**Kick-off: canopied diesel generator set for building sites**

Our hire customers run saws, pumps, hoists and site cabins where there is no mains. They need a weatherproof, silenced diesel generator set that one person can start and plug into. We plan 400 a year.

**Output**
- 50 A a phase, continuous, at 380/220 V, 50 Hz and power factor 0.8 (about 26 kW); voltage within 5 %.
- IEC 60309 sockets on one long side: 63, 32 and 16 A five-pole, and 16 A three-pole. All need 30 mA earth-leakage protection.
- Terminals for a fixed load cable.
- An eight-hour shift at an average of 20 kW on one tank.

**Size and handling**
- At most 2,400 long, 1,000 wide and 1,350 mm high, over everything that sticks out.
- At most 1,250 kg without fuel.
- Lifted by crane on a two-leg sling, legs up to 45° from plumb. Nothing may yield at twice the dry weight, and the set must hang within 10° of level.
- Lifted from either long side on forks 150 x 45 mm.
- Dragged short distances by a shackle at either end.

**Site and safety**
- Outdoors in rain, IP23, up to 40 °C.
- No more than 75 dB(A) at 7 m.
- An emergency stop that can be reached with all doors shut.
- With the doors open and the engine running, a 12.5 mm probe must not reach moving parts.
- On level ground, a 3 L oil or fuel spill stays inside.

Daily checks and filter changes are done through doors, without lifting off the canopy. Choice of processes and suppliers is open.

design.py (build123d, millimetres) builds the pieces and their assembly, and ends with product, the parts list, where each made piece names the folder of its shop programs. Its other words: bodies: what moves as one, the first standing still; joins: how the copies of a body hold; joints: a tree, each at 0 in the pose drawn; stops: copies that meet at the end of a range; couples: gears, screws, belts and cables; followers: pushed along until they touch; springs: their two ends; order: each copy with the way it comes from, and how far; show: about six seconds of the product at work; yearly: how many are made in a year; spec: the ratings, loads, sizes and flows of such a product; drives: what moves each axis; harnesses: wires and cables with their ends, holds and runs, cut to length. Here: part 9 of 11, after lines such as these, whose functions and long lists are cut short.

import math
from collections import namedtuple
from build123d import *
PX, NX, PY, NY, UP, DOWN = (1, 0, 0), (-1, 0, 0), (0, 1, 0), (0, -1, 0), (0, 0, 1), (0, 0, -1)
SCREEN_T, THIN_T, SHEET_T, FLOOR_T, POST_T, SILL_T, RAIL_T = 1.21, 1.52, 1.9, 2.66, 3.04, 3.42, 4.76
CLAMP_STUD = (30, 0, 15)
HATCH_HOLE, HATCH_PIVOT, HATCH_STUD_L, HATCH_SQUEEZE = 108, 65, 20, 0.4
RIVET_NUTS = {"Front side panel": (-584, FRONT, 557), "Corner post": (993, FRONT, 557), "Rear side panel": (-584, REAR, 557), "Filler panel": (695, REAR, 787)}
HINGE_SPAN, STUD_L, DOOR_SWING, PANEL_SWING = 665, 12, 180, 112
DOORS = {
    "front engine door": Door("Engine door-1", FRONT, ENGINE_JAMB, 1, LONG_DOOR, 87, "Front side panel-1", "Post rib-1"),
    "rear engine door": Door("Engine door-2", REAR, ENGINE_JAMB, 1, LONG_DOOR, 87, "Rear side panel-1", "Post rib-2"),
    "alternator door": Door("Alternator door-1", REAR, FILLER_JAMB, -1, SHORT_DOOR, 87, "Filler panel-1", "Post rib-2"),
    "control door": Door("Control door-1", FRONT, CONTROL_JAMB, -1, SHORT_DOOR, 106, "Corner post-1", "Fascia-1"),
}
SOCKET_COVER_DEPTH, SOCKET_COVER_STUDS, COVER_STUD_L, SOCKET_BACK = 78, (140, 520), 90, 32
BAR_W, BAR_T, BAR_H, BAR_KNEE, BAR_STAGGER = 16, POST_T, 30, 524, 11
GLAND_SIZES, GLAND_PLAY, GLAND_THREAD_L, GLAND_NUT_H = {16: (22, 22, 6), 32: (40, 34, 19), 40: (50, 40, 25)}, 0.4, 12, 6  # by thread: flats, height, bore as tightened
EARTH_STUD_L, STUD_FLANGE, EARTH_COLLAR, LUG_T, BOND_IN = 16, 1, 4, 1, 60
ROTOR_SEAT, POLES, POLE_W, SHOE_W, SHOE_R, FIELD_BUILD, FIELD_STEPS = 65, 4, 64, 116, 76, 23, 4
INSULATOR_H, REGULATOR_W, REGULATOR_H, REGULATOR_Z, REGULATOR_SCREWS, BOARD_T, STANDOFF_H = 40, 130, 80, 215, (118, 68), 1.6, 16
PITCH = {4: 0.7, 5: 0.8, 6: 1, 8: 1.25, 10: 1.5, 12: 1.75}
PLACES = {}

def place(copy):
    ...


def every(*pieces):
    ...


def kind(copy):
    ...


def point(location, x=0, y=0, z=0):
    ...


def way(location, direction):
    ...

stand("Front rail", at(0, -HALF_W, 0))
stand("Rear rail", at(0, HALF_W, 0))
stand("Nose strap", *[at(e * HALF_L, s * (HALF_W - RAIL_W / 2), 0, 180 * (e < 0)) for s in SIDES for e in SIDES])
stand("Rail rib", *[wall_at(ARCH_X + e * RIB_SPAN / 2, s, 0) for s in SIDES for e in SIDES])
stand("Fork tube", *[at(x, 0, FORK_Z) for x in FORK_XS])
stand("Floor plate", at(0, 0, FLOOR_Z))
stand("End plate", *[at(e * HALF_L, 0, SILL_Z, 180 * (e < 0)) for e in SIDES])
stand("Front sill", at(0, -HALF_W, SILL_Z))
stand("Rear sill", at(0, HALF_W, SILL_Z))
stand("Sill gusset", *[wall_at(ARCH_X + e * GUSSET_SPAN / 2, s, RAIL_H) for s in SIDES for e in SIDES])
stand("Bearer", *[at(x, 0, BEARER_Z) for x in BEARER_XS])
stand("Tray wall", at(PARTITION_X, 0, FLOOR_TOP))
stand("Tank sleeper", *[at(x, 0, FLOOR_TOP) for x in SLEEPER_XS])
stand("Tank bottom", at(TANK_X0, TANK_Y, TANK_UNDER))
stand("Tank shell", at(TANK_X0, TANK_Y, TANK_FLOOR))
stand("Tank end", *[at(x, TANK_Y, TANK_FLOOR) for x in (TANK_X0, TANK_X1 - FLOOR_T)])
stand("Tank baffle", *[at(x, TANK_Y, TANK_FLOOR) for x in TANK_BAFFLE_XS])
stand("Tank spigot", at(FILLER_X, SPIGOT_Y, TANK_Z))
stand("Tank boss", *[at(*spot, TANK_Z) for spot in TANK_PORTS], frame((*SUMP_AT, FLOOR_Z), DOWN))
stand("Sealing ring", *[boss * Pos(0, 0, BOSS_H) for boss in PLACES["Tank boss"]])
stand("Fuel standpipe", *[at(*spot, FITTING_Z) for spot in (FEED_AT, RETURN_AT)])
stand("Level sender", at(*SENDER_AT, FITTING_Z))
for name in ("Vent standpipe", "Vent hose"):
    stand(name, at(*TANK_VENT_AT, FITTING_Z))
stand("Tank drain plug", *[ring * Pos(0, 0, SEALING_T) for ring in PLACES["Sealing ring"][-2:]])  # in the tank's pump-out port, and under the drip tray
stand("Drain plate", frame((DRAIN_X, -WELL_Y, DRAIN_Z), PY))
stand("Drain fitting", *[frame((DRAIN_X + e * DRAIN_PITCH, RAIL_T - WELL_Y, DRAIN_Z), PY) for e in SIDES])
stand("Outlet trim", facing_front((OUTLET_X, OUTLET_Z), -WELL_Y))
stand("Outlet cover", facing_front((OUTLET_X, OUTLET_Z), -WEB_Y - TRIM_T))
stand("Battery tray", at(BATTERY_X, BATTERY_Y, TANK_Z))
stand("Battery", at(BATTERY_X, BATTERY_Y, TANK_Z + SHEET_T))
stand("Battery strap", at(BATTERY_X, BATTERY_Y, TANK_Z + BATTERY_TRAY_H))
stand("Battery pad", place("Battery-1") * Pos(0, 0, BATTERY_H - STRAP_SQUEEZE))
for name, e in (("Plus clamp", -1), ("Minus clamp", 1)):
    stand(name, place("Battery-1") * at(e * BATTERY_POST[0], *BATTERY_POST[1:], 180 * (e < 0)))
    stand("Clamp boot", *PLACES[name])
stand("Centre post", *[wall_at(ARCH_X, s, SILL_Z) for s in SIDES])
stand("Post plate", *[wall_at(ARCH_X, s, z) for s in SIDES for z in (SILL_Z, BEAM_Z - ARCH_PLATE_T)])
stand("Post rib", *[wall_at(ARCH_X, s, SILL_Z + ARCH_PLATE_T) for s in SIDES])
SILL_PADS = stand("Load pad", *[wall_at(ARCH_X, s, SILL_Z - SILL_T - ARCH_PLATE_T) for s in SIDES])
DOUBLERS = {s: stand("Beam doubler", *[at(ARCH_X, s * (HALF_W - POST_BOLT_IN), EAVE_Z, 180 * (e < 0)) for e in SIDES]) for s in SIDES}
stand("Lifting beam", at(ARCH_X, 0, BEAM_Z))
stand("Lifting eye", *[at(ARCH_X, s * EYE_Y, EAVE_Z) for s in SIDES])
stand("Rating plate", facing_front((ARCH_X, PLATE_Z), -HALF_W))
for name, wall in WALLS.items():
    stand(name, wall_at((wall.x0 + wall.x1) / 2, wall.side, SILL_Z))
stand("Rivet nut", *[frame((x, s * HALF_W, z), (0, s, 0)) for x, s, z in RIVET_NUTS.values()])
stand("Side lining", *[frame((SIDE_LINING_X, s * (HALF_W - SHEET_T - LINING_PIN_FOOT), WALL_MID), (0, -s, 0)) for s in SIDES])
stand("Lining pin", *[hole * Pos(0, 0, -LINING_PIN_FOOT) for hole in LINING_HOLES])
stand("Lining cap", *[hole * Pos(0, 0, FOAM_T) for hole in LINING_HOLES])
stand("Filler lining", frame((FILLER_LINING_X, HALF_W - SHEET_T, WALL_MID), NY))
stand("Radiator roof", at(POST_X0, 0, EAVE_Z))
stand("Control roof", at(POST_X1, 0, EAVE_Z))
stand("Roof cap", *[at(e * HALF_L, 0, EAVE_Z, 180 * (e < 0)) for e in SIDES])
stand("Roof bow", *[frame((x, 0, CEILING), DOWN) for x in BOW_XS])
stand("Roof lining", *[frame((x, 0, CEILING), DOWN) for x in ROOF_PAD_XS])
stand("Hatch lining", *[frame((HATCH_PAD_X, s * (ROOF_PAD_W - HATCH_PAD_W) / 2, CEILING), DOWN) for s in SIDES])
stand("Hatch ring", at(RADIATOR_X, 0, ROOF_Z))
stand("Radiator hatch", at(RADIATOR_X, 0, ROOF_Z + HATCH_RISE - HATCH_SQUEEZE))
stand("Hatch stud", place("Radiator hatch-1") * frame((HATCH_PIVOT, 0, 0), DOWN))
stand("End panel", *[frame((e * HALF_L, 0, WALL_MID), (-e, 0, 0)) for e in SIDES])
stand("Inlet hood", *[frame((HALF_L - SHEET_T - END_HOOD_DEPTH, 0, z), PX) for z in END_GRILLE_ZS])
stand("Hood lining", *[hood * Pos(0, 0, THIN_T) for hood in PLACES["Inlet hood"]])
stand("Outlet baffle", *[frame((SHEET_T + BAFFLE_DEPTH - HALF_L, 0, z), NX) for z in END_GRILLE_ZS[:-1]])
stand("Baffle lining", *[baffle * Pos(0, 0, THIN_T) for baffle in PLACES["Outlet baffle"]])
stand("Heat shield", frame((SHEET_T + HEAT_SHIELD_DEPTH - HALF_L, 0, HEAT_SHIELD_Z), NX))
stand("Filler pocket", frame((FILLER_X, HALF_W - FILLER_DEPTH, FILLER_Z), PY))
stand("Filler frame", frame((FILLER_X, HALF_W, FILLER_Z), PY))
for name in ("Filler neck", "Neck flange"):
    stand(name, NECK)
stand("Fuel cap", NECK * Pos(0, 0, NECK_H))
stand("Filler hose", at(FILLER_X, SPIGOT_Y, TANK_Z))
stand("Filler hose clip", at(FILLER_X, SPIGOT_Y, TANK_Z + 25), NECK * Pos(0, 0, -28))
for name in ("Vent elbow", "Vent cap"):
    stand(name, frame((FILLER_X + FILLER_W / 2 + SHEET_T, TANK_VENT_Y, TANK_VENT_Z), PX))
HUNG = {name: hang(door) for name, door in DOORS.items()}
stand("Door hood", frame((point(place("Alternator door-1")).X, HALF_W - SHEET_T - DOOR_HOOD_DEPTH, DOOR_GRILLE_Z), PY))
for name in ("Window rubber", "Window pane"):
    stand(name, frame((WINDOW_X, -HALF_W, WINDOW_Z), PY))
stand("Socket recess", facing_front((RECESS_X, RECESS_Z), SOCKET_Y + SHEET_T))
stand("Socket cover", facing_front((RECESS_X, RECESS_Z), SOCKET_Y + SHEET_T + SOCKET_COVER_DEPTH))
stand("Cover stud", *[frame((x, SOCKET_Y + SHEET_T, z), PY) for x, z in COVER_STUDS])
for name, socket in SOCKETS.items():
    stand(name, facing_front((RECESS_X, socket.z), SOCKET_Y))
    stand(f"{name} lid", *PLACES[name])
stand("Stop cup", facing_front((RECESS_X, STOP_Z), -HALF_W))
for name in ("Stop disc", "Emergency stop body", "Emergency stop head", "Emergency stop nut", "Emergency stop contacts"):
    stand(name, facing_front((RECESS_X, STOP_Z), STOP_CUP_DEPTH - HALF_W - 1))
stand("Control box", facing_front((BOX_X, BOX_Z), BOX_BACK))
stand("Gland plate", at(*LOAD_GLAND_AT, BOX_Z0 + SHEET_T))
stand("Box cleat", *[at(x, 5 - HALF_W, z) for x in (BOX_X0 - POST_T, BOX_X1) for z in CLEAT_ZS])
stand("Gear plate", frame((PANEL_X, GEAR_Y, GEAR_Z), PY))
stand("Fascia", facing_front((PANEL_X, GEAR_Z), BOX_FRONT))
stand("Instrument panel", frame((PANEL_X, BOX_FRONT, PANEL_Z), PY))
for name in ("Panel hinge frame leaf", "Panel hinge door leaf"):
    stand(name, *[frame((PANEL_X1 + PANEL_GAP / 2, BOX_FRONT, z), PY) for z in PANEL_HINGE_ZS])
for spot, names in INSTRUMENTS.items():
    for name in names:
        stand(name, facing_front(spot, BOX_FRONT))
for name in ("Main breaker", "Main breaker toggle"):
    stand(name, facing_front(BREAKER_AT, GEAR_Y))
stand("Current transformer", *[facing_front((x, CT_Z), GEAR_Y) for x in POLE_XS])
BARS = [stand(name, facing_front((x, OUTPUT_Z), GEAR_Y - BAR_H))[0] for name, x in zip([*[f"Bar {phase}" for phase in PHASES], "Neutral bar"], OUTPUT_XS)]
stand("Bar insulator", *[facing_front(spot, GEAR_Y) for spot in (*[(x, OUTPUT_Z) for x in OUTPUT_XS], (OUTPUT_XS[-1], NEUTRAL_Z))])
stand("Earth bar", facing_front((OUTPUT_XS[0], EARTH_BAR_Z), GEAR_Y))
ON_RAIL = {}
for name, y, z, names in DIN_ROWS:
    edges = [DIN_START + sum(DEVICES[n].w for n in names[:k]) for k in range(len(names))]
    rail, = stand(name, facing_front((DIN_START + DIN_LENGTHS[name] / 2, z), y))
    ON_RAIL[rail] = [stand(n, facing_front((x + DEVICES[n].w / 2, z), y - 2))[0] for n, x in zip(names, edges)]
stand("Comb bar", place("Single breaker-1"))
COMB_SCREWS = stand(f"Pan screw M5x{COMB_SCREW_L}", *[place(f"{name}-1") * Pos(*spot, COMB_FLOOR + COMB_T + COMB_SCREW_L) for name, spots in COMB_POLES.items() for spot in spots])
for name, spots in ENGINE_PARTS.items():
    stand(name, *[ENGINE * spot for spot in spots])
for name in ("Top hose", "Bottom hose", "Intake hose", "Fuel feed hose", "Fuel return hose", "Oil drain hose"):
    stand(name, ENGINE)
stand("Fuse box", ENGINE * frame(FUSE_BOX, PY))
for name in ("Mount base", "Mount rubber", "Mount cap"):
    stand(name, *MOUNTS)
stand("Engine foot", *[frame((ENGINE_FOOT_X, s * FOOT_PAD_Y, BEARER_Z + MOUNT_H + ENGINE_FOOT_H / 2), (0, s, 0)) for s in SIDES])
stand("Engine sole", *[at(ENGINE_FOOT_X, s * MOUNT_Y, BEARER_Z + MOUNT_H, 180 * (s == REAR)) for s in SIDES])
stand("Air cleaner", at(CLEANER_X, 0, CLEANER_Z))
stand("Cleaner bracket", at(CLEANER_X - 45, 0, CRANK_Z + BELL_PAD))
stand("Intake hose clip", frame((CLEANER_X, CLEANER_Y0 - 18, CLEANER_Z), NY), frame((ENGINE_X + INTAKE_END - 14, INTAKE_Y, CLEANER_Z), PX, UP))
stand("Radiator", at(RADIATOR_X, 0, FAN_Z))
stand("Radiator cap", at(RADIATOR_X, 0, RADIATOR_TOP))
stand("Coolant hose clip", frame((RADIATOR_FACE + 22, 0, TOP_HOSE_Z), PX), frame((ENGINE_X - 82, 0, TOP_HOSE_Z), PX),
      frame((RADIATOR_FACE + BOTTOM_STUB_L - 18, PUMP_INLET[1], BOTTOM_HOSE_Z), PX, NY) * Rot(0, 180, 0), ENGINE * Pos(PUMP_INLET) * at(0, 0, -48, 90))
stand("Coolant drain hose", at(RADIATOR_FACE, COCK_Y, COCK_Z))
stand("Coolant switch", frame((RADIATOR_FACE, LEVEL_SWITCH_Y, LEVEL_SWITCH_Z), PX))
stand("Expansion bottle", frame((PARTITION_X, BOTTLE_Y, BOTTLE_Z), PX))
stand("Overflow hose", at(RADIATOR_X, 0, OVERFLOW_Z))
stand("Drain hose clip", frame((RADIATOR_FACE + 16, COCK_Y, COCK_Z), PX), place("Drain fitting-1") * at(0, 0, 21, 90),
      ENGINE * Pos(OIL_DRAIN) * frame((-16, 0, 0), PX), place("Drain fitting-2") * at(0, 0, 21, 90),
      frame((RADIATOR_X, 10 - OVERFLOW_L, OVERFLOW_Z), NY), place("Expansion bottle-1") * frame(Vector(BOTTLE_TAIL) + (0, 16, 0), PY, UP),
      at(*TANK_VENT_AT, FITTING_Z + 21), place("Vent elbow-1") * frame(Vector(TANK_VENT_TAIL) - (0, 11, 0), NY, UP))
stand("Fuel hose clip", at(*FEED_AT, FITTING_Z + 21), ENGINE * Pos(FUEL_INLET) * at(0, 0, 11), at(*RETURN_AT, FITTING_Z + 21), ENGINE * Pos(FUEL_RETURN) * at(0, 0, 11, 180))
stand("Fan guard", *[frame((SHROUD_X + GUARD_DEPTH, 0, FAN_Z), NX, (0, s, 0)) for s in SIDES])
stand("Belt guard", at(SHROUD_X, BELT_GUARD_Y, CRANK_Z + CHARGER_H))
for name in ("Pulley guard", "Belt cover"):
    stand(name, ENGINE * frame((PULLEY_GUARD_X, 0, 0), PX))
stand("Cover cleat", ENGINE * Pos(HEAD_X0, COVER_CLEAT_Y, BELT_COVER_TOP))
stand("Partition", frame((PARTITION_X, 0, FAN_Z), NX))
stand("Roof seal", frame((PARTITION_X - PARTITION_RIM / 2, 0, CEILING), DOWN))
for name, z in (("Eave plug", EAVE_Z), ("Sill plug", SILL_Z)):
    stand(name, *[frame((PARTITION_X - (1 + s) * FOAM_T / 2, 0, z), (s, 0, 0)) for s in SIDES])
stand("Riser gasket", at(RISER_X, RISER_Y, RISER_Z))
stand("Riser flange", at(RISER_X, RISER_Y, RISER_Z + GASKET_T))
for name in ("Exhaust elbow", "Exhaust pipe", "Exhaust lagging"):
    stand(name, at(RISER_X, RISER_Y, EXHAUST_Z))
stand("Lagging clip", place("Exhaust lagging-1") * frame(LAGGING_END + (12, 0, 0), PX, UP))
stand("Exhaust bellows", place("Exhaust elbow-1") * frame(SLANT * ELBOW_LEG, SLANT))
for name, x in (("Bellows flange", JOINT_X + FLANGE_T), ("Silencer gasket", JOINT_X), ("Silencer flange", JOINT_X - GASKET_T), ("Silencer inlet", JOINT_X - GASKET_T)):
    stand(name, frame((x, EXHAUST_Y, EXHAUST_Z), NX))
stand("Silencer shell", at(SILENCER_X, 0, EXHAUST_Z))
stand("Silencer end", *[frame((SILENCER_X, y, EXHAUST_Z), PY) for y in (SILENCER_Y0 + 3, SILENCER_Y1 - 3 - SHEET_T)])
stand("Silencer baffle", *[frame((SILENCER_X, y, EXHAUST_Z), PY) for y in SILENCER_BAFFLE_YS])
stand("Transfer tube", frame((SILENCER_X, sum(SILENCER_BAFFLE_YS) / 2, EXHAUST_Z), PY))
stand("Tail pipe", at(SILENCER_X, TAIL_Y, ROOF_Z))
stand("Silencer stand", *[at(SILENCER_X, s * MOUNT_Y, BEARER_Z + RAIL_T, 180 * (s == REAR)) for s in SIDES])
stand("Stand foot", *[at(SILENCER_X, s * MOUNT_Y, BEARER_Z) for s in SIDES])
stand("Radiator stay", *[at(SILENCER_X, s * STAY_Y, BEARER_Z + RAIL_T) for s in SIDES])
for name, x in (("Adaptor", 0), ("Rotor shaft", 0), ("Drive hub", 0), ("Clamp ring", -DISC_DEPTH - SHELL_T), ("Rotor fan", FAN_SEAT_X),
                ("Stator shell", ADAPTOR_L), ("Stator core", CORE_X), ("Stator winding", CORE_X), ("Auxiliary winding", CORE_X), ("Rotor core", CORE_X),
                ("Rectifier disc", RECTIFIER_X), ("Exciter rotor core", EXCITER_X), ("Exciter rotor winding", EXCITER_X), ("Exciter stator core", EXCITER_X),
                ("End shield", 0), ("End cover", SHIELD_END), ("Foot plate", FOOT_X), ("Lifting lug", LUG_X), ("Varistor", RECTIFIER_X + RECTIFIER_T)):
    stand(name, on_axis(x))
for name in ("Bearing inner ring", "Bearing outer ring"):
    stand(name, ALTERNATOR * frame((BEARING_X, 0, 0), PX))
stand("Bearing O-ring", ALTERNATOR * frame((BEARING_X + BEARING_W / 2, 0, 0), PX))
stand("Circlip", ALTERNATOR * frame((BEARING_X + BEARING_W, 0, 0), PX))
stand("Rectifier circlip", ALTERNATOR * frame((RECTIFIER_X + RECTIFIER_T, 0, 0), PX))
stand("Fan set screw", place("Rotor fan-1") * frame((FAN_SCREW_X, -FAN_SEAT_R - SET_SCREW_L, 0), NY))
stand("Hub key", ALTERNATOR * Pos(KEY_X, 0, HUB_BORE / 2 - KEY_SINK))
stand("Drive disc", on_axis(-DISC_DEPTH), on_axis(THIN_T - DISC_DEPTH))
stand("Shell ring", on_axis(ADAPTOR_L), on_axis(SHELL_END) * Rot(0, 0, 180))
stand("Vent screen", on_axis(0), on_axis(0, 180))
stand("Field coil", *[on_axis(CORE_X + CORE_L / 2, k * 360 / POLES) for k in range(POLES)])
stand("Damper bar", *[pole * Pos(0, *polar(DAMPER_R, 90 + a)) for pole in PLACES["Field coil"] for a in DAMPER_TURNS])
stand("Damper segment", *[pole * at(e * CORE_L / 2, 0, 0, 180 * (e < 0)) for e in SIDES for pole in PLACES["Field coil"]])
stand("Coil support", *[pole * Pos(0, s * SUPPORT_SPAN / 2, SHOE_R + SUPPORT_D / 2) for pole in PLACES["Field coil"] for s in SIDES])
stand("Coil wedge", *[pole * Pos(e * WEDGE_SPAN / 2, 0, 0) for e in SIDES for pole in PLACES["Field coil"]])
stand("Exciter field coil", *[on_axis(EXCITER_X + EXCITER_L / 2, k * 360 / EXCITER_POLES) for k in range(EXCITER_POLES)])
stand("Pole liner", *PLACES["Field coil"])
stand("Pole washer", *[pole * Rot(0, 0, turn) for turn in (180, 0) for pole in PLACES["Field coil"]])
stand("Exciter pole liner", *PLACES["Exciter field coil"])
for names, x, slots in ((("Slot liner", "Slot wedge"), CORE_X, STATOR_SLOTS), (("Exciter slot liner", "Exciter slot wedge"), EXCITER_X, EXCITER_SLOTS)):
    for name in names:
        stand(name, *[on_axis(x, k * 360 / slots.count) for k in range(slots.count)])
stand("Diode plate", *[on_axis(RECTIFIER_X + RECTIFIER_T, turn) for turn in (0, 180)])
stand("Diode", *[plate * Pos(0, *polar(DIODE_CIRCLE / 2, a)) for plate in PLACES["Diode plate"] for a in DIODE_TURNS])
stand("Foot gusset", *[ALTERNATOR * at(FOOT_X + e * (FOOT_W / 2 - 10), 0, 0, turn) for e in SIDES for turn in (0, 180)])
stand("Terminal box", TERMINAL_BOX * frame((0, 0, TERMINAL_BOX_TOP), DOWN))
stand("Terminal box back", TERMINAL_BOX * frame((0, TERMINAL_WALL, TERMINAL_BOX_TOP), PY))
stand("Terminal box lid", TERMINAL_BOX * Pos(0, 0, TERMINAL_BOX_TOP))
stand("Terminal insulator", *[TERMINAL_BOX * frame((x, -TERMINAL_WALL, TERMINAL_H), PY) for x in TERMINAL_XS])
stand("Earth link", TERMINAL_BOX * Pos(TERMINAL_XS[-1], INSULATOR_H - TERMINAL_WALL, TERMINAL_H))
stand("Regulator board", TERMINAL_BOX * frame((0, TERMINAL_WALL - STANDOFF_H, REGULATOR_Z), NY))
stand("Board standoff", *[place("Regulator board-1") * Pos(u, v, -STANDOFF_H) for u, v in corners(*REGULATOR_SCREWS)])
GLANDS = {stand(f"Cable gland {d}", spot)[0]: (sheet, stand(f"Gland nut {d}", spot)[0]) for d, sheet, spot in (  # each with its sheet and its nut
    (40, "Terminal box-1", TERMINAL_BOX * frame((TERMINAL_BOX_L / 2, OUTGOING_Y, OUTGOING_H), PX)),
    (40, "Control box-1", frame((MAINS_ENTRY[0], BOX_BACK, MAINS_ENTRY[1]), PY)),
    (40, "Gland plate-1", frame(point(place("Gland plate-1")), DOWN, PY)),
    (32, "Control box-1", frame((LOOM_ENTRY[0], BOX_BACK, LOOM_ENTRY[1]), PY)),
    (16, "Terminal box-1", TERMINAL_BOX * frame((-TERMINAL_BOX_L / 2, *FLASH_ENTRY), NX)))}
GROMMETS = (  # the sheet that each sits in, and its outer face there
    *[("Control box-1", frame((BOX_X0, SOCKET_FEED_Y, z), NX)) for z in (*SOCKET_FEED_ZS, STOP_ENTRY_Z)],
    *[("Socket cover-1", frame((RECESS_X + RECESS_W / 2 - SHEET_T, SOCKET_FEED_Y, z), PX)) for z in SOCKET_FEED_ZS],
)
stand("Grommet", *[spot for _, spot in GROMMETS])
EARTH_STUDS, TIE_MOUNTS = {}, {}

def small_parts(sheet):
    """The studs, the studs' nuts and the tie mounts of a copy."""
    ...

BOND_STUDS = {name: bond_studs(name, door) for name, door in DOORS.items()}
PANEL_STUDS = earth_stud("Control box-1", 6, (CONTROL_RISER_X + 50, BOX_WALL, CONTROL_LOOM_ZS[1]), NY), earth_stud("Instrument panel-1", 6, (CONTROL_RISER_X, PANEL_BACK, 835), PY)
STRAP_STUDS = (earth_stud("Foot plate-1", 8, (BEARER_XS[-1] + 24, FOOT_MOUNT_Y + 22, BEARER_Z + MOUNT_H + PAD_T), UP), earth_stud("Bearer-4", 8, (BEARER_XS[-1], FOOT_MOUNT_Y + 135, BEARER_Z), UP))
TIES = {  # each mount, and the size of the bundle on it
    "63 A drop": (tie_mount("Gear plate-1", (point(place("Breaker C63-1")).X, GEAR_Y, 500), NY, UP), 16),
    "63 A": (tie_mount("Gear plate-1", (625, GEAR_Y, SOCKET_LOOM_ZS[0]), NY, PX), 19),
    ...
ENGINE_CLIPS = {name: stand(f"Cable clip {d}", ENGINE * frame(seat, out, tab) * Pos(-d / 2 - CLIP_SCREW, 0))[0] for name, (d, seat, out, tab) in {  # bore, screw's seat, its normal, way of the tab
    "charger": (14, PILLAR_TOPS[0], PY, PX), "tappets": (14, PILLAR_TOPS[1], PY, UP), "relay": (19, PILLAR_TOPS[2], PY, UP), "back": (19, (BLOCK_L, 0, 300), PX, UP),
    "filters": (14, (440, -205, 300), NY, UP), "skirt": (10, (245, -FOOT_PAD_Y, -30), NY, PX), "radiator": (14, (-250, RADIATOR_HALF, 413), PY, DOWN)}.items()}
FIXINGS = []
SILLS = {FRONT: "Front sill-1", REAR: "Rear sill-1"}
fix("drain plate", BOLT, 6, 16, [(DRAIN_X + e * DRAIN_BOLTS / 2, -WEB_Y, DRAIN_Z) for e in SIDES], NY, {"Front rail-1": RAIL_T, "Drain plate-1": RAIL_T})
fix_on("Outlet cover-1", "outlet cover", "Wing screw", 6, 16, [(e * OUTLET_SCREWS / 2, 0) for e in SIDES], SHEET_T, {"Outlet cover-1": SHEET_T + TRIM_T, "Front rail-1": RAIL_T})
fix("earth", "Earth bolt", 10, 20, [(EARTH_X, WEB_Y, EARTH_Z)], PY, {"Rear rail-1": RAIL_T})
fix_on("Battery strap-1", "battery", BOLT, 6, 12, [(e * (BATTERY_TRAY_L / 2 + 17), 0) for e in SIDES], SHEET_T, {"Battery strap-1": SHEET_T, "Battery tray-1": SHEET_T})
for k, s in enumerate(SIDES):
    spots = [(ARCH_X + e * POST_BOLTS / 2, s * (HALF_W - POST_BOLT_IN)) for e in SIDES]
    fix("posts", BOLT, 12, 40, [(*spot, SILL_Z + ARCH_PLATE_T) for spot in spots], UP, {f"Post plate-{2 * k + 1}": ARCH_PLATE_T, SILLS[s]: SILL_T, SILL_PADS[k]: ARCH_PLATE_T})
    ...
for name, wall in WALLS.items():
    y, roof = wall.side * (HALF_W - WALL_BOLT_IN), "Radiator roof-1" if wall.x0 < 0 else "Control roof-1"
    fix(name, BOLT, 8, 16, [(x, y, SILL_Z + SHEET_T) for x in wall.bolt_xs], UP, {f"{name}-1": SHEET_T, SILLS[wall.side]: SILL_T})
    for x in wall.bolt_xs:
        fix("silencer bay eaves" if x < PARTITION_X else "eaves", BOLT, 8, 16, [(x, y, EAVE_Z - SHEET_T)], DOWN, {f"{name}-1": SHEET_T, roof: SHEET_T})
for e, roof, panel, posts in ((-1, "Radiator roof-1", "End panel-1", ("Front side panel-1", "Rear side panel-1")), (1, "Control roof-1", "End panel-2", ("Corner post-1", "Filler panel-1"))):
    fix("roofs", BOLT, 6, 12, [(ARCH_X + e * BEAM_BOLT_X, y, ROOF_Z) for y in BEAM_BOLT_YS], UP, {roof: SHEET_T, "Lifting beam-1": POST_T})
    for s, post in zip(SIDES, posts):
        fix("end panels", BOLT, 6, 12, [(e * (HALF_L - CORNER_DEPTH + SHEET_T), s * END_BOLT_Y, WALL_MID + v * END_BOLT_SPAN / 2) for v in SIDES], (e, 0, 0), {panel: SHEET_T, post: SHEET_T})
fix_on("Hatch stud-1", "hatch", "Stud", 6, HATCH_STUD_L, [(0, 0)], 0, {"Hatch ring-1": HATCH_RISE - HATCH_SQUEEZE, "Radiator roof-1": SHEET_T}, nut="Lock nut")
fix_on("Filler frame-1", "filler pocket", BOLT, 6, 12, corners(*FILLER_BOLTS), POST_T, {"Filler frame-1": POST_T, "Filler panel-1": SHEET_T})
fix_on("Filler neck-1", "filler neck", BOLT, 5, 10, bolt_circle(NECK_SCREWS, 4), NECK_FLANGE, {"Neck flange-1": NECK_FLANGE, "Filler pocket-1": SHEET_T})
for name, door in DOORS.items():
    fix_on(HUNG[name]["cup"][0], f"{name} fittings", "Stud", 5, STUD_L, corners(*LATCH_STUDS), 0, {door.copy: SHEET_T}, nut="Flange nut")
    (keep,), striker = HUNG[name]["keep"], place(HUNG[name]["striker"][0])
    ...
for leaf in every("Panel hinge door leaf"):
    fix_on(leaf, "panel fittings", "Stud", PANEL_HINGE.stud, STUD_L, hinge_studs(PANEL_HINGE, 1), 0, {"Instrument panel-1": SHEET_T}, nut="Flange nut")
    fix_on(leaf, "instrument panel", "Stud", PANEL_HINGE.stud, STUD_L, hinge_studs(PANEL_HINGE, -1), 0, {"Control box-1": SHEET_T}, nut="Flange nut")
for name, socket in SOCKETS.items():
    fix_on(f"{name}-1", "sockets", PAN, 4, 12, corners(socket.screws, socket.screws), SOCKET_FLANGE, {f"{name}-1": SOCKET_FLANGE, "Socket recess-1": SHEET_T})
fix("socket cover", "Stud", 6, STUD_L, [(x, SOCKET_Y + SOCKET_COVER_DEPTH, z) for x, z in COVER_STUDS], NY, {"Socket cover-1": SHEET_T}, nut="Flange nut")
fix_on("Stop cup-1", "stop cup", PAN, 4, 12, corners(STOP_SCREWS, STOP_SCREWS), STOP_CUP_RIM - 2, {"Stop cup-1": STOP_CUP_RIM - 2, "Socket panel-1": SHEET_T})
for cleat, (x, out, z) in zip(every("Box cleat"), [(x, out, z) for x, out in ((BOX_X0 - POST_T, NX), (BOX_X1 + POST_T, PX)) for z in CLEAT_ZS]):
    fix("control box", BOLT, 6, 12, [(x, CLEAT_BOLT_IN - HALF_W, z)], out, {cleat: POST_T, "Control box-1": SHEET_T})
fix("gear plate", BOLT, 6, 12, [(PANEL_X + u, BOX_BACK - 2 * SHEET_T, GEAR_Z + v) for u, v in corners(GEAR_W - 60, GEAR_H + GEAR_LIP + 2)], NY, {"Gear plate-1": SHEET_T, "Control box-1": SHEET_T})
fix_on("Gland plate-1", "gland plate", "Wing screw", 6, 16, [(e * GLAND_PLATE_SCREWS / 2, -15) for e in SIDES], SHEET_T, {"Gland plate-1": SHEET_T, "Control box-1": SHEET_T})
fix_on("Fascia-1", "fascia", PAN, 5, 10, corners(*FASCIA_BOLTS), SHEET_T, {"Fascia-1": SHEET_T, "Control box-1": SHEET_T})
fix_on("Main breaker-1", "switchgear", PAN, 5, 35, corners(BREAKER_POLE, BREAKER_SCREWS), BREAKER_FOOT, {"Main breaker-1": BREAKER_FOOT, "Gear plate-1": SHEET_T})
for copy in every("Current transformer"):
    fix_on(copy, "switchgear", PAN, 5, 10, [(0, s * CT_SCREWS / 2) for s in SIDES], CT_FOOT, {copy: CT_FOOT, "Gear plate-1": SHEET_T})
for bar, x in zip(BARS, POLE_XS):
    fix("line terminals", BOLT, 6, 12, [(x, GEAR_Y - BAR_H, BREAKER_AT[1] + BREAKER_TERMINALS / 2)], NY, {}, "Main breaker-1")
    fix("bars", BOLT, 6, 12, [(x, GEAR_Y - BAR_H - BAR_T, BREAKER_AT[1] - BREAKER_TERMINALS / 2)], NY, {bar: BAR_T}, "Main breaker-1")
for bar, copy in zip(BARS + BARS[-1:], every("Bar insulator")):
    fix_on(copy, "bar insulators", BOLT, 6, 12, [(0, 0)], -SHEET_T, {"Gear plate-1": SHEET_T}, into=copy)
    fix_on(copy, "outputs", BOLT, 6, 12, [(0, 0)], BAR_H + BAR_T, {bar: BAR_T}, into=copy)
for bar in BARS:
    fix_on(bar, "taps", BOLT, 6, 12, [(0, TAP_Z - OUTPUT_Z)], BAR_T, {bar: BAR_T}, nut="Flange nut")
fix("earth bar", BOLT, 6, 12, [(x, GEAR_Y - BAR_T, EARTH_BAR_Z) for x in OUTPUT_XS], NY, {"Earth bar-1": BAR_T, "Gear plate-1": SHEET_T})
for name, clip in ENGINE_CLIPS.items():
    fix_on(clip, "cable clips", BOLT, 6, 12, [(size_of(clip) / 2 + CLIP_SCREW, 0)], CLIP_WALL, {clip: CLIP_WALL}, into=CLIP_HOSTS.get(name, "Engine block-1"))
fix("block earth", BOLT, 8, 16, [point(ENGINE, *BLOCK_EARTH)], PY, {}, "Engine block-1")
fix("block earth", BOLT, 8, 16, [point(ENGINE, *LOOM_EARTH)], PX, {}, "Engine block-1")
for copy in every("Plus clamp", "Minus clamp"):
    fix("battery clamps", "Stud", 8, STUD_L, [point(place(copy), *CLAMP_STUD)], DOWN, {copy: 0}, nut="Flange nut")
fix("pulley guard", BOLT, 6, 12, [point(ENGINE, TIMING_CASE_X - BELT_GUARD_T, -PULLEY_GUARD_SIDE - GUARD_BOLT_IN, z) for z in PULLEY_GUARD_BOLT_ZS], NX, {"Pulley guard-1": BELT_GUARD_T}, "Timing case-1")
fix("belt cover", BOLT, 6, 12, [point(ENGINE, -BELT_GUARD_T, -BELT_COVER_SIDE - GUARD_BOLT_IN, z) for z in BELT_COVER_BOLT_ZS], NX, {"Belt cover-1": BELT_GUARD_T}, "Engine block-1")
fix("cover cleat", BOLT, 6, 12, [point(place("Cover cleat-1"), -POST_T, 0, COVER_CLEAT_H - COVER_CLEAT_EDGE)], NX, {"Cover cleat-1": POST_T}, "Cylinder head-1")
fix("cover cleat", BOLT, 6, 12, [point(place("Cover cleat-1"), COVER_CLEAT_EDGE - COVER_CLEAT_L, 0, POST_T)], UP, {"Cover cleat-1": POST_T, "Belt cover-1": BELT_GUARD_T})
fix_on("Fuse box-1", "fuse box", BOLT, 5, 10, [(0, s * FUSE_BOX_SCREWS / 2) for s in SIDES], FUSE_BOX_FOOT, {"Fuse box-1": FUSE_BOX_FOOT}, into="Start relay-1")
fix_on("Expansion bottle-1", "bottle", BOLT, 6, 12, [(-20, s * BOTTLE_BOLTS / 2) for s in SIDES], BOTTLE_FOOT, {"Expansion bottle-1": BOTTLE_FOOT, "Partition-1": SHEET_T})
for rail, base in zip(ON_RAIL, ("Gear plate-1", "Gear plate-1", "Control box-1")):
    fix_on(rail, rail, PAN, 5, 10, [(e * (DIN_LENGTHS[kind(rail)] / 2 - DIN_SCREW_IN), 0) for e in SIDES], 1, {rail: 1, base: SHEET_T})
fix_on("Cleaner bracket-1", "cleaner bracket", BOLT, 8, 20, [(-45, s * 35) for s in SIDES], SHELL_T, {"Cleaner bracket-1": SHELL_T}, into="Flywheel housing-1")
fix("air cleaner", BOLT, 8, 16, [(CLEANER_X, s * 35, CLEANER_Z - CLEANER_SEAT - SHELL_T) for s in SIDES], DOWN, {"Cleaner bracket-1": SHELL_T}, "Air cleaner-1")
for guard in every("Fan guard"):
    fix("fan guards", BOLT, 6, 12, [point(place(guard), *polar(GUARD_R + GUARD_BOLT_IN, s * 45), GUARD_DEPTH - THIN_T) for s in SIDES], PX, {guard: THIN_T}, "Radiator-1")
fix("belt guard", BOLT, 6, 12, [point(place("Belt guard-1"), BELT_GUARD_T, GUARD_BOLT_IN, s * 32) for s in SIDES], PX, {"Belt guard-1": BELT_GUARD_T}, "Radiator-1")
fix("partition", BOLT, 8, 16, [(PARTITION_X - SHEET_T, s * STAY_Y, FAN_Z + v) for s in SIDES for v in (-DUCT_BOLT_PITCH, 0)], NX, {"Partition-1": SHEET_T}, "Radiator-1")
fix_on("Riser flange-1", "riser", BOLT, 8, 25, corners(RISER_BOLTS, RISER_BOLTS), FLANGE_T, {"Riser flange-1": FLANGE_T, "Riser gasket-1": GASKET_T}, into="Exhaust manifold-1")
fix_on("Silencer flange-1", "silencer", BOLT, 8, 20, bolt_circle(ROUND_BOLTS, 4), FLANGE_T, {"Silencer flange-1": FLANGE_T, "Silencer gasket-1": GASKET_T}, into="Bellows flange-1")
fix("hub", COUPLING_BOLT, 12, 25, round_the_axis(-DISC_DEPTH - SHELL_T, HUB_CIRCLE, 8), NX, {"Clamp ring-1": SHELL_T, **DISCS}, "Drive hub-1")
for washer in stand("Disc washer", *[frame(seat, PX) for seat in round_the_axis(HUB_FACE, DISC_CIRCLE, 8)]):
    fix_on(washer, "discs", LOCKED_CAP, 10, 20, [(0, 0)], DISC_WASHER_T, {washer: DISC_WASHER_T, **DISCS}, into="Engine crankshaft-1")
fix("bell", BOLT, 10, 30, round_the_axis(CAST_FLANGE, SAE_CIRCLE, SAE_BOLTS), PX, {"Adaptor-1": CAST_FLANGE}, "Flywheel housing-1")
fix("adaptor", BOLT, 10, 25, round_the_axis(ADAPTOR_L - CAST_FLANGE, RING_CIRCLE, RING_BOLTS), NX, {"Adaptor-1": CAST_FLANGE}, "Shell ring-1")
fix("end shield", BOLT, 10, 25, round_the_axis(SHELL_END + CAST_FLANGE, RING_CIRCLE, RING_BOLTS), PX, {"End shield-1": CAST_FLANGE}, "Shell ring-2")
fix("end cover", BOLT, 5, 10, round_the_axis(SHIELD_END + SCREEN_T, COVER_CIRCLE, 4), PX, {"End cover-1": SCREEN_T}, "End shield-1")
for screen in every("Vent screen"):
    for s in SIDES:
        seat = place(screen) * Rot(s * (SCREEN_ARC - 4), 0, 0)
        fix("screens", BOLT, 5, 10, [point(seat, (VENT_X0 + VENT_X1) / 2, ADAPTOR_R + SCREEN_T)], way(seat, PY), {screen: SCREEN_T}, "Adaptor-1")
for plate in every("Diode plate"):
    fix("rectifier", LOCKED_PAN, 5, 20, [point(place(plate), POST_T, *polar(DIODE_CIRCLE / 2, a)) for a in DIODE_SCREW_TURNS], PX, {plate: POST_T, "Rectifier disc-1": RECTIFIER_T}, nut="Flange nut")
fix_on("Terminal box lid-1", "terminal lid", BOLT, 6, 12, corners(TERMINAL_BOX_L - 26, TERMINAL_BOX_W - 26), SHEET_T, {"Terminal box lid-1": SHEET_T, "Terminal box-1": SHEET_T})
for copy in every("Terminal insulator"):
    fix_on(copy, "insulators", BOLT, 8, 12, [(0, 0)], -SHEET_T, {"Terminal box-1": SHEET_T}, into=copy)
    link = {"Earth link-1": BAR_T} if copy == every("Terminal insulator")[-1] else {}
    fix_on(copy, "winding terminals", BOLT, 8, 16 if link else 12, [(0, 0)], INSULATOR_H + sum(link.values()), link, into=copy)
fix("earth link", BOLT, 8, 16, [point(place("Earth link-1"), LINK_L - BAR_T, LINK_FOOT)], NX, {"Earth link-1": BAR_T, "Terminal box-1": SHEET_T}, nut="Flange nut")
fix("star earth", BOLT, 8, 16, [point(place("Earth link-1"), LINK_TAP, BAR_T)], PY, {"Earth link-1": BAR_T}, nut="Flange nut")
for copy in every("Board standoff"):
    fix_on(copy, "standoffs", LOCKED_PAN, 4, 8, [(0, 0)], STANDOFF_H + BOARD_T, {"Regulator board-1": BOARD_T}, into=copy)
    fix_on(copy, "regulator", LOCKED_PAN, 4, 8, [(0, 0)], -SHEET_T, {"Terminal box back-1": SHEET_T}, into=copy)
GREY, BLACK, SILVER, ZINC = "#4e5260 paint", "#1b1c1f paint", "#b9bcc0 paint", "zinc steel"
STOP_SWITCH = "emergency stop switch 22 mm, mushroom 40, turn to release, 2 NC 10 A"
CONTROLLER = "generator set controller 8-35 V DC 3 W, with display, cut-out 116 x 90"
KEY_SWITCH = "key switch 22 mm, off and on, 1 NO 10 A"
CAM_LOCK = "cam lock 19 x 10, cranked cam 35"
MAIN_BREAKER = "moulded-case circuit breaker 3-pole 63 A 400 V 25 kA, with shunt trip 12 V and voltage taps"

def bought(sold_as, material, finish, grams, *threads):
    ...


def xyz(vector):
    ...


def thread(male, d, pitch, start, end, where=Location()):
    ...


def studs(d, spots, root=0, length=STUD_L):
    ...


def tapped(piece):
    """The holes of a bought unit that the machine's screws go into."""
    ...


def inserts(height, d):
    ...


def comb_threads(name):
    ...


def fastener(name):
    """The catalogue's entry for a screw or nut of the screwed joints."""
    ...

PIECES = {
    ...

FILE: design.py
    "Blue socket lid": bought("IEC 60309 panel socket 16 A 230 V 2P+E, IP44, sprung lid", "PA6", "#2a4fb0 plastic", 15),
    "Socket 16 A": bought("IEC 60309 panel socket 16 A 400 V 3P+N+E, IP44, sprung lid", "PA6", "#c8202c plastic", 145),
    "Socket 16 A lid": bought("IEC 60309 panel socket 16 A 400 V 3P+N+E, IP44, sprung lid", "PA6", "#c8202c plastic", 22),
    "Socket 32 A": bought("IEC 60309 panel socket 32 A 400 V 3P+N+E, IP44, sprung lid", "PA6", "#c8202c plastic", 215),
    "Socket 32 A lid": bought("IEC 60309 panel socket 32 A 400 V 3P+N+E, IP44, sprung lid", "PA6", "#c8202c plastic", 26),
    "Socket 63 A": bought("IEC 60309 panel socket 63 A 400 V 3P+N+E, IP67, sprung lid", "PA6", "#c8202c plastic", 620),
    "Socket 63 A lid": bought("IEC 60309 panel socket 63 A 400 V 3P+N+E, IP67, sprung lid", "PA6", "#c8202c plastic", 60),
    "Stop cup": bought("recessed cup for a 22 mm stop button, 110 x 110", "ASA", "#e4ddca plastic", 70),
    "Stop disc": bought("yellow legend disc 60 for a 22 mm stop button", "PVC", "#e9b820 plastic", 3),
    "Emergency stop body": bought(STOP_SWITCH, "PA6", "black plastic", 14, thread(True, 22, 1.5, 0, -13)),
    "Emergency stop head": bought(STOP_SWITCH, "PA6", "#c8202c plastic", 14),
    "Emergency stop nut": bought(STOP_SWITCH, "PA6", "light grey plastic", 4, thread(False, 22, 1.5, -3, -9)),
    "Emergency stop contacts": bought(STOP_SWITCH, "PA6", "light grey plastic", 28),
    "Controller": bought(CONTROLLER, "PA6", "black plastic", 290),
    "Controller display": bought(CONTROLLER, "glass", "#8f9a78 plastic", 10),
    "Controller clamp": bought(CONTROLLER, "PA6", "black plastic", 20),
    "Fuel gauge": bought("fuel gauge 12 V, 0-190 ohm", "zinc die-cast", "chrome", 95, thread(True, 48, 1.5, 0, -13.9)),
    "Fuel gauge nut": bought("fuel gauge 12 V, 0-190 ohm", "PA6", "black plastic", 6, thread(False, 48, 1.5, -1.9, -9.9)),
    "Alarm lamp": bought("signal lamp 22 mm, LED, 12 V AC/DC, red, screw terminals", "PA6", "#c8202c plastic", 16, thread(True, 22, 1.5, 0, -10.9)),
    "Alarm lamp nut": bought("signal lamp 22 mm, LED, 12 V AC/DC, red, screw terminals", "PA6", "black plastic", 2, thread(False, 22, 1.5, -1.9, -6.9)),
    "Key switch head": bought(KEY_SWITCH, "zinc die-cast", "chrome", 25, thread(True, 22, 1.5, 0, -10.9)),
    "Key switch lock": bought(KEY_SWITCH, "brass", "nickel", 25),
    "Key switch nut": bought(KEY_SWITCH, "PA6", "black plastic", 3, thread(False, 22, 1.5, -1.9, -6.9)),
    "Key switch contacts": bought(KEY_SWITCH, "PA6", "light grey plastic", 18),
    "Cam lock barrel": bought(CAM_LOCK, "zinc die-cast", "chrome", 18, thread(True, 19, 1, 0, -8.9)),
    "Cam lock plug": bought(CAM_LOCK, "zinc die-cast", "chrome", 14),
    "Cam lock nut": bought(CAM_LOCK, "steel", ZINC, 3, thread(False, 19, 1, -1.9, -4.9)),
    "Cam lock cam": bought(CAM_LOCK, "steel", ZINC, 11),
    "Main breaker": bought(MAIN_BREAKER, "PA6", "light grey plastic", 900, *tapped("Main breaker")),
    "Main breaker toggle": bought(MAIN_BREAKER, "PA6", "black plastic", 8),
    "Current transformer": bought("current transformer 75/5 A, 24 wide, window 15", "PA6", "black plastic", 90),
    "DIN rail": bought("top-hat rail 35 x 7.5, EN 60715, 266 long", "steel", ZINC, 92),
    "Short DIN rail": bought("top-hat rail 35 x 7.5, EN 60715, 146 long", "steel", ZINC, 50),
    "End stop": bought("end stop for a 35 mm rail", "PA6", "light grey plastic", 10),
    "Residual current breaker": bought("residual current breaker 4-pole 63 A 30 mA 400 V", "PA6", "light grey plastic", 360, *comb_threads("Residual current breaker")),
    "Breaker C63": bought("miniature circuit breaker 3P, 63 A curve C, 400 V 6 kA", "PA6", "light grey plastic", 204, *comb_threads("Breaker C63")),
    "Breaker C32": bought("miniature circuit breaker 3P, 32 A curve C, 400 V 6 kA", "PA6", "light grey plastic", 204, *comb_threads("Breaker C32")),
    "Breaker C16": bought("miniature circuit breaker 3P, 16 A curve C, 400 V 6 kA", "PA6", "light grey plastic", 204, *comb_threads("Breaker C16")),
    "Single breaker": bought("miniature circuit breaker 1P, 16 A curve C, 230 V 6 kA", "PA6", "light grey plastic", 68, *comb_threads("Single breaker")),
    "Power terminal": bought("neutral rail terminal, 4 ways bridged, 35 mm2 125 A", "PA6", "#2a4fb0 plastic", 170),
    "Earth terminal": bought("earth rail terminal, 4 ways, 35 mm2", "PA6", "#9bb52e plastic", 300),
    "Control terminal": bought("rail terminal strip, 14 ways, 4 mm2 32 A", "PA6", "light grey plastic", 110),
    "Control breaker": bought("miniature circuit breaker 1P, 10 A curve C, 48 V DC", "PA6", "light grey plastic", 68),
    "Fuse holder": bought("rail fuse holder 3-pole with fuses 10x38, 2 A gG 500 V", "PA6", "light grey plastic", 170),
    "Comb bar": bought("comb busbar, 3 phases, 13 pins at 17.8, 16 mm2 80 A", "PA6", "light grey plastic", 130),
    "Plus clamp": bought("battery post clamp, plus, stud M8", "brass", "brass", 95, *studs(8, [CLAMP_STUD[:2]], CLAMP_STUD[2])),
    "Minus clamp": bought("battery post clamp, minus, stud M8", "brass", "brass", 98, *studs(8, [CLAMP_STUD[:2]], CLAMP_STUD[2])),
    "Clamp boot": bought("rubber boot for a post clamp with stud M8", "EPDM rubber", "black rubber", 10),
    "Tie mount": bought("self-adhesive cable tie mount 28 x 28", "PA6", "light grey plastic", 1.6),
    "Cable clip 10": bought("P-clip 10, band 15 wide, rubber-dipped steel, M6", "steel", BLACK, 8),
    "Cable clip 14": bought("P-clip 14, band 15 wide, rubber-dipped steel, M6", "steel", BLACK, 12),
    "Cable clip 19": bought("P-clip 19, band 15 wide, rubber-dipped steel, M6", "steel", BLACK, 17),
    "Earth stud M6": bought("earthing weld stud M6 x 16 with collar, steel 4.8, copper plated", "mild steel S235", "copper plated steel", 6,
        thread(True, 6, PITCH[6], EARTH_COLLAR, EARTH_STUD_L)),
    "Earth stud M8": bought("earthing weld stud M8 x 16 with collar, steel 4.8, copper plated", "mild steel S235", "copper plated steel", 11,
        thread(True, 8, PITCH[8], EARTH_COLLAR, EARTH_STUD_L)),
    "Control relay": bought("relay 12 V DC 30 A in a rail socket", "PA6", "black plastic", 90),
    "Grommet": bought("push-in grommet with a tapered lip, hole 40, bore 32, panel 2", "EPDM rubber", "black rubber", 6),
    "Outlet trim": bought("rubber edge channel for 5 mm plate, ring for a slot 146 x 42", "EPDM rubber", "black rubber", 10),
    "Cable gland 16": bought("cable gland M16 x 1.5, polyamide", "PA6", "black plastic", 8, thread(True, 16, 1.5, 0, -GLAND_THREAD_L)),
    "Cable gland 32": bought("cable gland M32 x 1.5, polyamide", "PA6", "black plastic", 32, thread(True, 32, 1.5, 0, -GLAND_THREAD_L)),
    "Cable gland 40": bought("cable gland M40 x 1.5, polyamide", "PA6", "black plastic", 62, thread(True, 40, 1.5, 0, -GLAND_THREAD_L)),
    "Gland nut 16": bought("lock nut M16 x 1.5, polyamide", "PA6", "black plastic", 1.5, thread(False, 16, 1.5, -SHEET_T, -SHEET_T - GLAND_NUT_H)),
    "Gland nut 32": bought("lock nut M32 x 1.5, polyamide", "PA6", "black plastic", 4, thread(False, 32, 1.5, -SHEET_T, -SHEET_T - GLAND_NUT_H)),
    "Gland nut 40": bought("lock nut M40 x 1.5, polyamide", "PA6", "black plastic", 6, thread(False, 40, 1.5, -SHEET_T, -SHEET_T - GLAND_NUT_H)),
    "Terminal insulator": bought("busbar insulator 40 high M8", "BMC", "#a3281f plastic", 79.2, *inserts(INSULATOR_H, 8)),
    "Bar insulator": bought("busbar insulator 30 high M6", "BMC", "#a3281f plastic", 36, *inserts(BAR_H, 6)),
    "Board standoff": bought("hexagon standoff M4 x 16, female-female, 7 across flats, brass", "brass", "brass", 4, thread(False, 4, PITCH[4], 0, STANDOFF_H)),
    "Diode": bought("press-fit rectifier diode 25 A 800 V, knurled case 12.8, three of each polarity", "copper", "nickel", 7),
    "Varistor": bought("potted varistor 275 V, with leads", "PA6", "#2a4fb0 plastic", 8),
    "Circlip": bought("shaft circlip DIN 471 40 x 1.75, groove 37.5 x 1.85", "spring steel", "blackened steel", 6) | {"flexible": True},
    "Rectifier circlip": bought("shaft circlip DIN 471 55 x 2, groove 52 x 2.15", "spring steel", "blackened steel", 12) | {"flexible": True},
    "Hub key": bought("parallel key DIN6885 A 18 x 11 x 70, steel C45", "steel C45", "bright steel", 102.8),
    "Rivet nut": bought("blind rivet nut M6, flat head, sheet 0.5-3, steel", "steel", ZINC, 4.28, thread(False, 6, 1, -7.5, -14)),
    "Cover stud": bought("weld stud M6 x 90, ISO 13918 PT, steel 4.8, copper plated", "mild steel S235", "copper plated steel", 16.1, thread(True, 6, PITCH[6], 2, COVER_STUD_L)),
    "Hatch stud": bought("weld stud M6 x 20, ISO 13918 PT, steel 4.8, copper plated", "mild steel S235", "copper plated steel", 3.7, thread(True, 6, PITCH[6], 2, HATCH_STUD_L)),
    "Lining pin": bought("self-adhesive insulation hanger 2.7 x 30, base 50 x 50", "steel", ZINC, 11),
    "Lining cap": bought("domed self-locking washer 30, for a pin of 2.7", "steel", ZINC, 5),
    "Bearing inner ring": {"bought": "BEARING 6308"},
    "Bearing outer ring": {"bought": "BEARING 6308"},
    "Bearing O-ring": {"bought": "ORING 89x3"},
    "Disc washer": bought("hardened washer 10.5 x 18 x 1.6, 300 HV, small series", "steel", ZINC, 2.1),
    "Fan set screw": {"bought": "ISO4026 M8x12"},
    "Pan screw M5x16": {"bought": "ISO7045 M5x16"},
    **{kind(copy): fastener(kind(copy)) for f in FIXINGS for copy in (f.screw, f.nut) if copy},
}


# ================================================================ joins
def join(how, copies, *hosts):
    """Each of the copies to each of the hosts."""
    return [[copy, host, how] for copy in copies for host in hosts]


def share(how, copies, hosts):
    """Deals the copies out to the hosts, a run of them to each."""
    return [[copy, hosts[k * len(hosts) // len(copies)], how] for k, copy in enumerate(copies)]


def roof_over(door):
    return "Radiator roof-1" if door.jamb < 0 else "Control roof-1"


RAILS, ROOFS = every("Front rail", "Rear rail"), every("Radiator roof", "Control roof")
HOSES = {  # each hose with its two stubs, and the clips on them
    "Filler hose-1": (("Tank spigot-1", "Filler neck-1"), every("Filler hose clip")),
    "Intake hose-1": (("Air cleaner-1", "Intake manifold-1"), every("Intake hose clip")),
    "Top hose-1": (("Radiator-1", "Thermostat housing-1"), every("Coolant hose clip")[:2]),
    "Bottom hose-1": (("Radiator-1", "Water pump-1"), every("Coolant hose clip")[2:]),
    "Coolant drain hose-1": (("Radiator-1", "Drain fitting-1"), every("Drain hose clip")[:2]),
    "Oil drain hose-1": (("Oil sump-1", "Drain fitting-2"), every("Drain hose clip")[2:4]),
    "Overflow hose-1": (("Radiator-1", "Expansion bottle-1"), every("Drain hose clip")[4:6]),
    "Vent hose-1": (("Vent standpipe-1", "Vent elbow-1"), every("Drain hose clip")[6:]),
    "Fuel feed hose-1": (("Fuel standpipe-1", "Injection pump-1"), every("Fuel hose clip")[:2]),
    "Fuel return hose-1": (("Fuel standpipe-2", "Fuel filter-1"), every("Fuel hose clip")[2:]),
}
JOINS = [
    *[[f.nut, f.welded_to, "weld"] for f in FIXINGS if f.welded_to],
    *[[stud, sheet, "weld"] for stud, (sheet, _) in EARTH_STUDS.items()],

    *[[mount, sheet, "glue"] for mount, sheet in TIE_MOUNTS.items()],
    *share("snap", every("Grommet"), [sheet for sheet, _ in GROMMETS]),
    *[pair for hose_copy, (stubs, clips) in HOSES.items() for pair in join("press", stubs, hose_copy) + join("clamp", clips, hose_copy)],
    # skid and tank
    *[pair for name in ("Nose strap", "Rail rib", "Sill gusset") for pair in share("weld", every(name), RAILS)],
    *join("weld", every("Fork tube", "Floor plate", "End plate", "Bearer", "Tray wall"), *RAILS),
    *[pair for hosts in (list(SILLS.values()), SILL_PADS) for pair in share("weld", every("Sill gusset"), hosts)],
    *[pair for hosts in (RAILS, SILL_PADS) for pair in share("weld", list(SILLS.values()), hosts)],
    *join("weld", every("End plate"), "Floor plate-1", *SILLS.values()),
    *join("weld", ["Tray wall-1", every("Tank boss")[-1]], "Floor plate-1"),
    *join("weld", every("Tank sleeper"), "Floor plate-1", "Tank bottom-1"),
    *join("weld", [*every("Tank bottom", "Tank end", "Tank baffle", "Tank spigot", "Battery tray"), *every("Tank boss")[:-1]], "Tank shell-1"),
    *join("weld", every("Tank end"), "Tank bottom-1"),
    ["Outlet trim-1", "Front rail-1", "glue"], ["Battery pad-1", "Battery strap-1", "glue"],
    *join("clamp", every("Plus clamp", "Minus clamp"), "Battery-1"),
    *share("press", every("Clamp boot"), every("Plus clamp", "Minus clamp")),
    # arch and canopy
    *[pair for hosts in ("Centre post", "Post rib") for pair in share("weld", every("Post plate"), every(hosts))],
    *share("weld", every("Post rib"), every("Centre post")),
    *join("weld", every("Lifting eye", "Beam doubler"), "Lifting beam-1"),
    ["Rating plate-1", "Centre post-1", "glue"], ["Filler lining-1", "Filler panel-1", "glue"],
    *share("crimp", every("Rivet nut"), every(*RIVET_NUTS)),
    *share("glue", every("Lining pin"), every("Front side panel", "Rear side panel")),
    *share("press", every("Lining cap"), every("Lining pin")),
    *[pair for name in ("Roof cap", "Roof bow") for pair in share("weld", every(name), ROOFS)],
    *join("glue", ["Roof lining-1", *every("Hatch lining", "Hatch ring", "Roof seal", "Eave plug")], "Radiator roof-1"),
    *join("glue", every("Roof lining")[1:], "Control roof-1"),
    *share("glue", every("Sill plug"), list(SILLS.values())),
    ["Hatch stud-1", "Radiator hatch-1", "weld"],
    *join("weld", every("Outlet baffle", "Heat shield"), "End panel-1"),
    *join("weld", every("Inlet hood"), "End panel-2"),
    *share("glue", every("Hood lining", "Baffle lining"), every("Inlet hood", "Outlet baffle")),
    ["Filler pocket-1", "Filler frame-1", "weld"], ["Filler neck-1", "Neck flange-1", "weld"],
    # doors
    *[pair for name, door in DOORS.items() for pair in (
        *join("weld", HUNG[name]["band"], door.copy), *join("glue", HUNG[name]["mats"], door.copy),
        *share("weld", HUNG[name]["ledges"], [SILLS[door.side], roof_over(door)]),
        *join("weld", [keep for keep in HUNG[name]["keep"] if keep != door.shuts_on], door.shuts_on))],
    ["Door hood-1", "Alternator door-1", "weld"],
    # sockets and controls
    *join("weld", every("Socket panel", "Cover stud"), "Socket recess-1"),
    *share("weld", every("Box cleat"), every("Socket panel", "Corner post")),
    *[pair for rail, devices in ON_RAIL.items() for pair in join("snap", devices, rail)],
    # engine and exhaust
    *share("weld", every("Engine sole"), every("Engine foot")),
    *join("weld", every("Riser flange", "Exhaust bellows"), "Exhaust elbow-1"),
    *join("weld", every("Bellows flange", "Exhaust bellows"), "Exhaust pipe-1"),
    ["Lagging clip-1", "Exhaust lagging-1", "clamp"], ["Silencer flange-1", "Silencer inlet-1", "weld"],
    *join("weld", every("Silencer inlet", "Silencer end", "Silencer baffle", "Tail pipe", "Silencer stand"), "Silencer shell-1"),
    *join("weld", every("Silencer baffle"), "Transfer tube-1"),
    *share("weld", every("Stand foot"), every("Silencer stand")),
    # alternator: varnish bonds windings, liners and wedges to their cores
    *join("weld", every("Shell ring", "Lifting lug", "Foot gusset", "Terminal box", "Terminal box back"), "Stator shell-1"),
    *join("weld", every("Foot gusset"), "Foot plate-1"),
    ["Terminal box back-1", "Terminal box-1", "weld"], ["Stator core-1", "Stator shell-1", "press"], ["Exciter stator core-1", "End shield-1", "press"],
    *join("glue", every("Slot liner", "Slot wedge"), "Stator core-1"),
    *join("glue", every("Slot liner", "Auxiliary winding"), "Stator winding-1"),
    *join("glue", every("Exciter slot liner", "Exciter slot wedge"), "Exciter rotor core-1"),
    *join("glue", every("Exciter slot liner"), "Exciter rotor winding-1"),
    *join("glue", every("Exciter pole liner"), "Exciter stator core-1"),
    *share("glue", every("Exciter field coil", "Field coil"), every("Exciter pole liner", "Pole liner")),
    *join("glue", every("Pole liner", "Pole washer", "Coil support", "Coil wedge", "Damper bar"), "Rotor core-1"),
    *[pair for end in (0, POLES) for pair in share("solder", every("Damper bar"), every("Damper segment")[end:end + POLES])],
    *join("press", every("Rotor core", "Drive hub", "Rectifier disc", "Exciter rotor core", "Bearing inner ring"), "Rotor shaft-1"),
    ["Rotor fan-1", "Drive hub-1", "press"], ["Bearing O-ring-1", "Bearing outer ring-1", "press"], ["Varistor-1", "Rectifier disc-1", "glue"],
    *share("press", every("Diode"), every("Diode plate")),
    *join("snap", every("Circlip", "Rectifier circlip"), "Rotor shaft-1"),
]


# ================================================================ order of assembly
HOIST = 1100  # lifts anything clear of the canopy


def named(*names):
    """Copies; a piece's name stands for all of its copies."""
    return [copy for name in names for copy in (every(name) if name in PLACES else [name])]


def put(direction, travel, *names):
    return [{"put": named(*names), "from": xyz(direction), "travel": travel}]


def lead(moves, *names):
    """Several straight moves, from its place outward."""
    return [{"put": named(*names), "path": [xyz(move) for move in moves]}]


def each(direction, travel, *names, then=None):
    """Every copy comes along a direction of its own coordinates. Those that are hemmed in come one by one; then gives the further moves from a spot into the open."""
    if then:
        return [step for copy in named(*names) for step in lead([way(place(copy), direction) * travel, *then(point(place(copy)))], copy)]
    steps = {}
    for copy in named(*names):
        steps.setdefault(tuple(xyz(way(place(copy), direction))), []).append(copy)
    return [step for heading, together in steps.items() for step in put(heading, travel, *together)]


def in_place(how, *names):
    return [{"put": named(*names), "in_place": how}]


def screws(*joints, then=None):
    """The screws of these joints, and then their loose nuts."""
    steps = []
    for joint in joints:
        fixings = [f for f in FIXINGS if f.joint == joint]
        steps += each(UP, max(f.length for f in fixings) + 2, *[f.screw for f in fixings if f.screw], then=then)
        steps += each(UP, STUD_L + 2, *[f.nut for f in fixings if f.nut and not f.welded_to], then=then)
    return steps


def dressed(copy, then=None):
    """A piece with its weld nuts, earth studs and tie mounts."""
    earth_studs, nuts, mounts = small_parts(copy)
    return [{"put": [copy]}, *each(UP, 8, *[f.nut for f in FIXINGS if f.welded_to == copy], then=then), *each(UP, 20, *earth_studs, *mounts, then=then),
            *each(UP, 20, *nuts, then=then)]


def group(copy):
    return f"@{copy.lower()} assembly"


def built(copy, moves, *steps, first=None):
    """Builds a group aside on a copy, and brings it in; the moves run from its place outward."""
    return [{"group": group(copy)[1:], "steps": sum(steps, first or dressed(copy))}, *lead(moves, group(copy))]


def glands(sheet, then=None):
    fitted = {gland: nut for gland, (host, nut) in GLANDS.items() if host == sheet}
    return each(UP, 20, *fitted, *[grommet for grommet, (host, _) in zip(every("Grommet"), GROMMETS) if host == sheet]) + each(DOWN, 14, *fitted.values(), then=then)


def hoses(*names):
    return [step for copy in named(*names) for step in in_place("threaded", copy) + in_place("opened", *HOSES[copy][1])]


def rail_row(rail):
    return put(NY, 30, rail) + screws(rail) + [step for device in ON_RAIL[rail] for step in put(NY, 30, device)]


def up(travel):
    return [(0, 0, travel)]


def along(travel):
    return [(travel, 0, 0)]
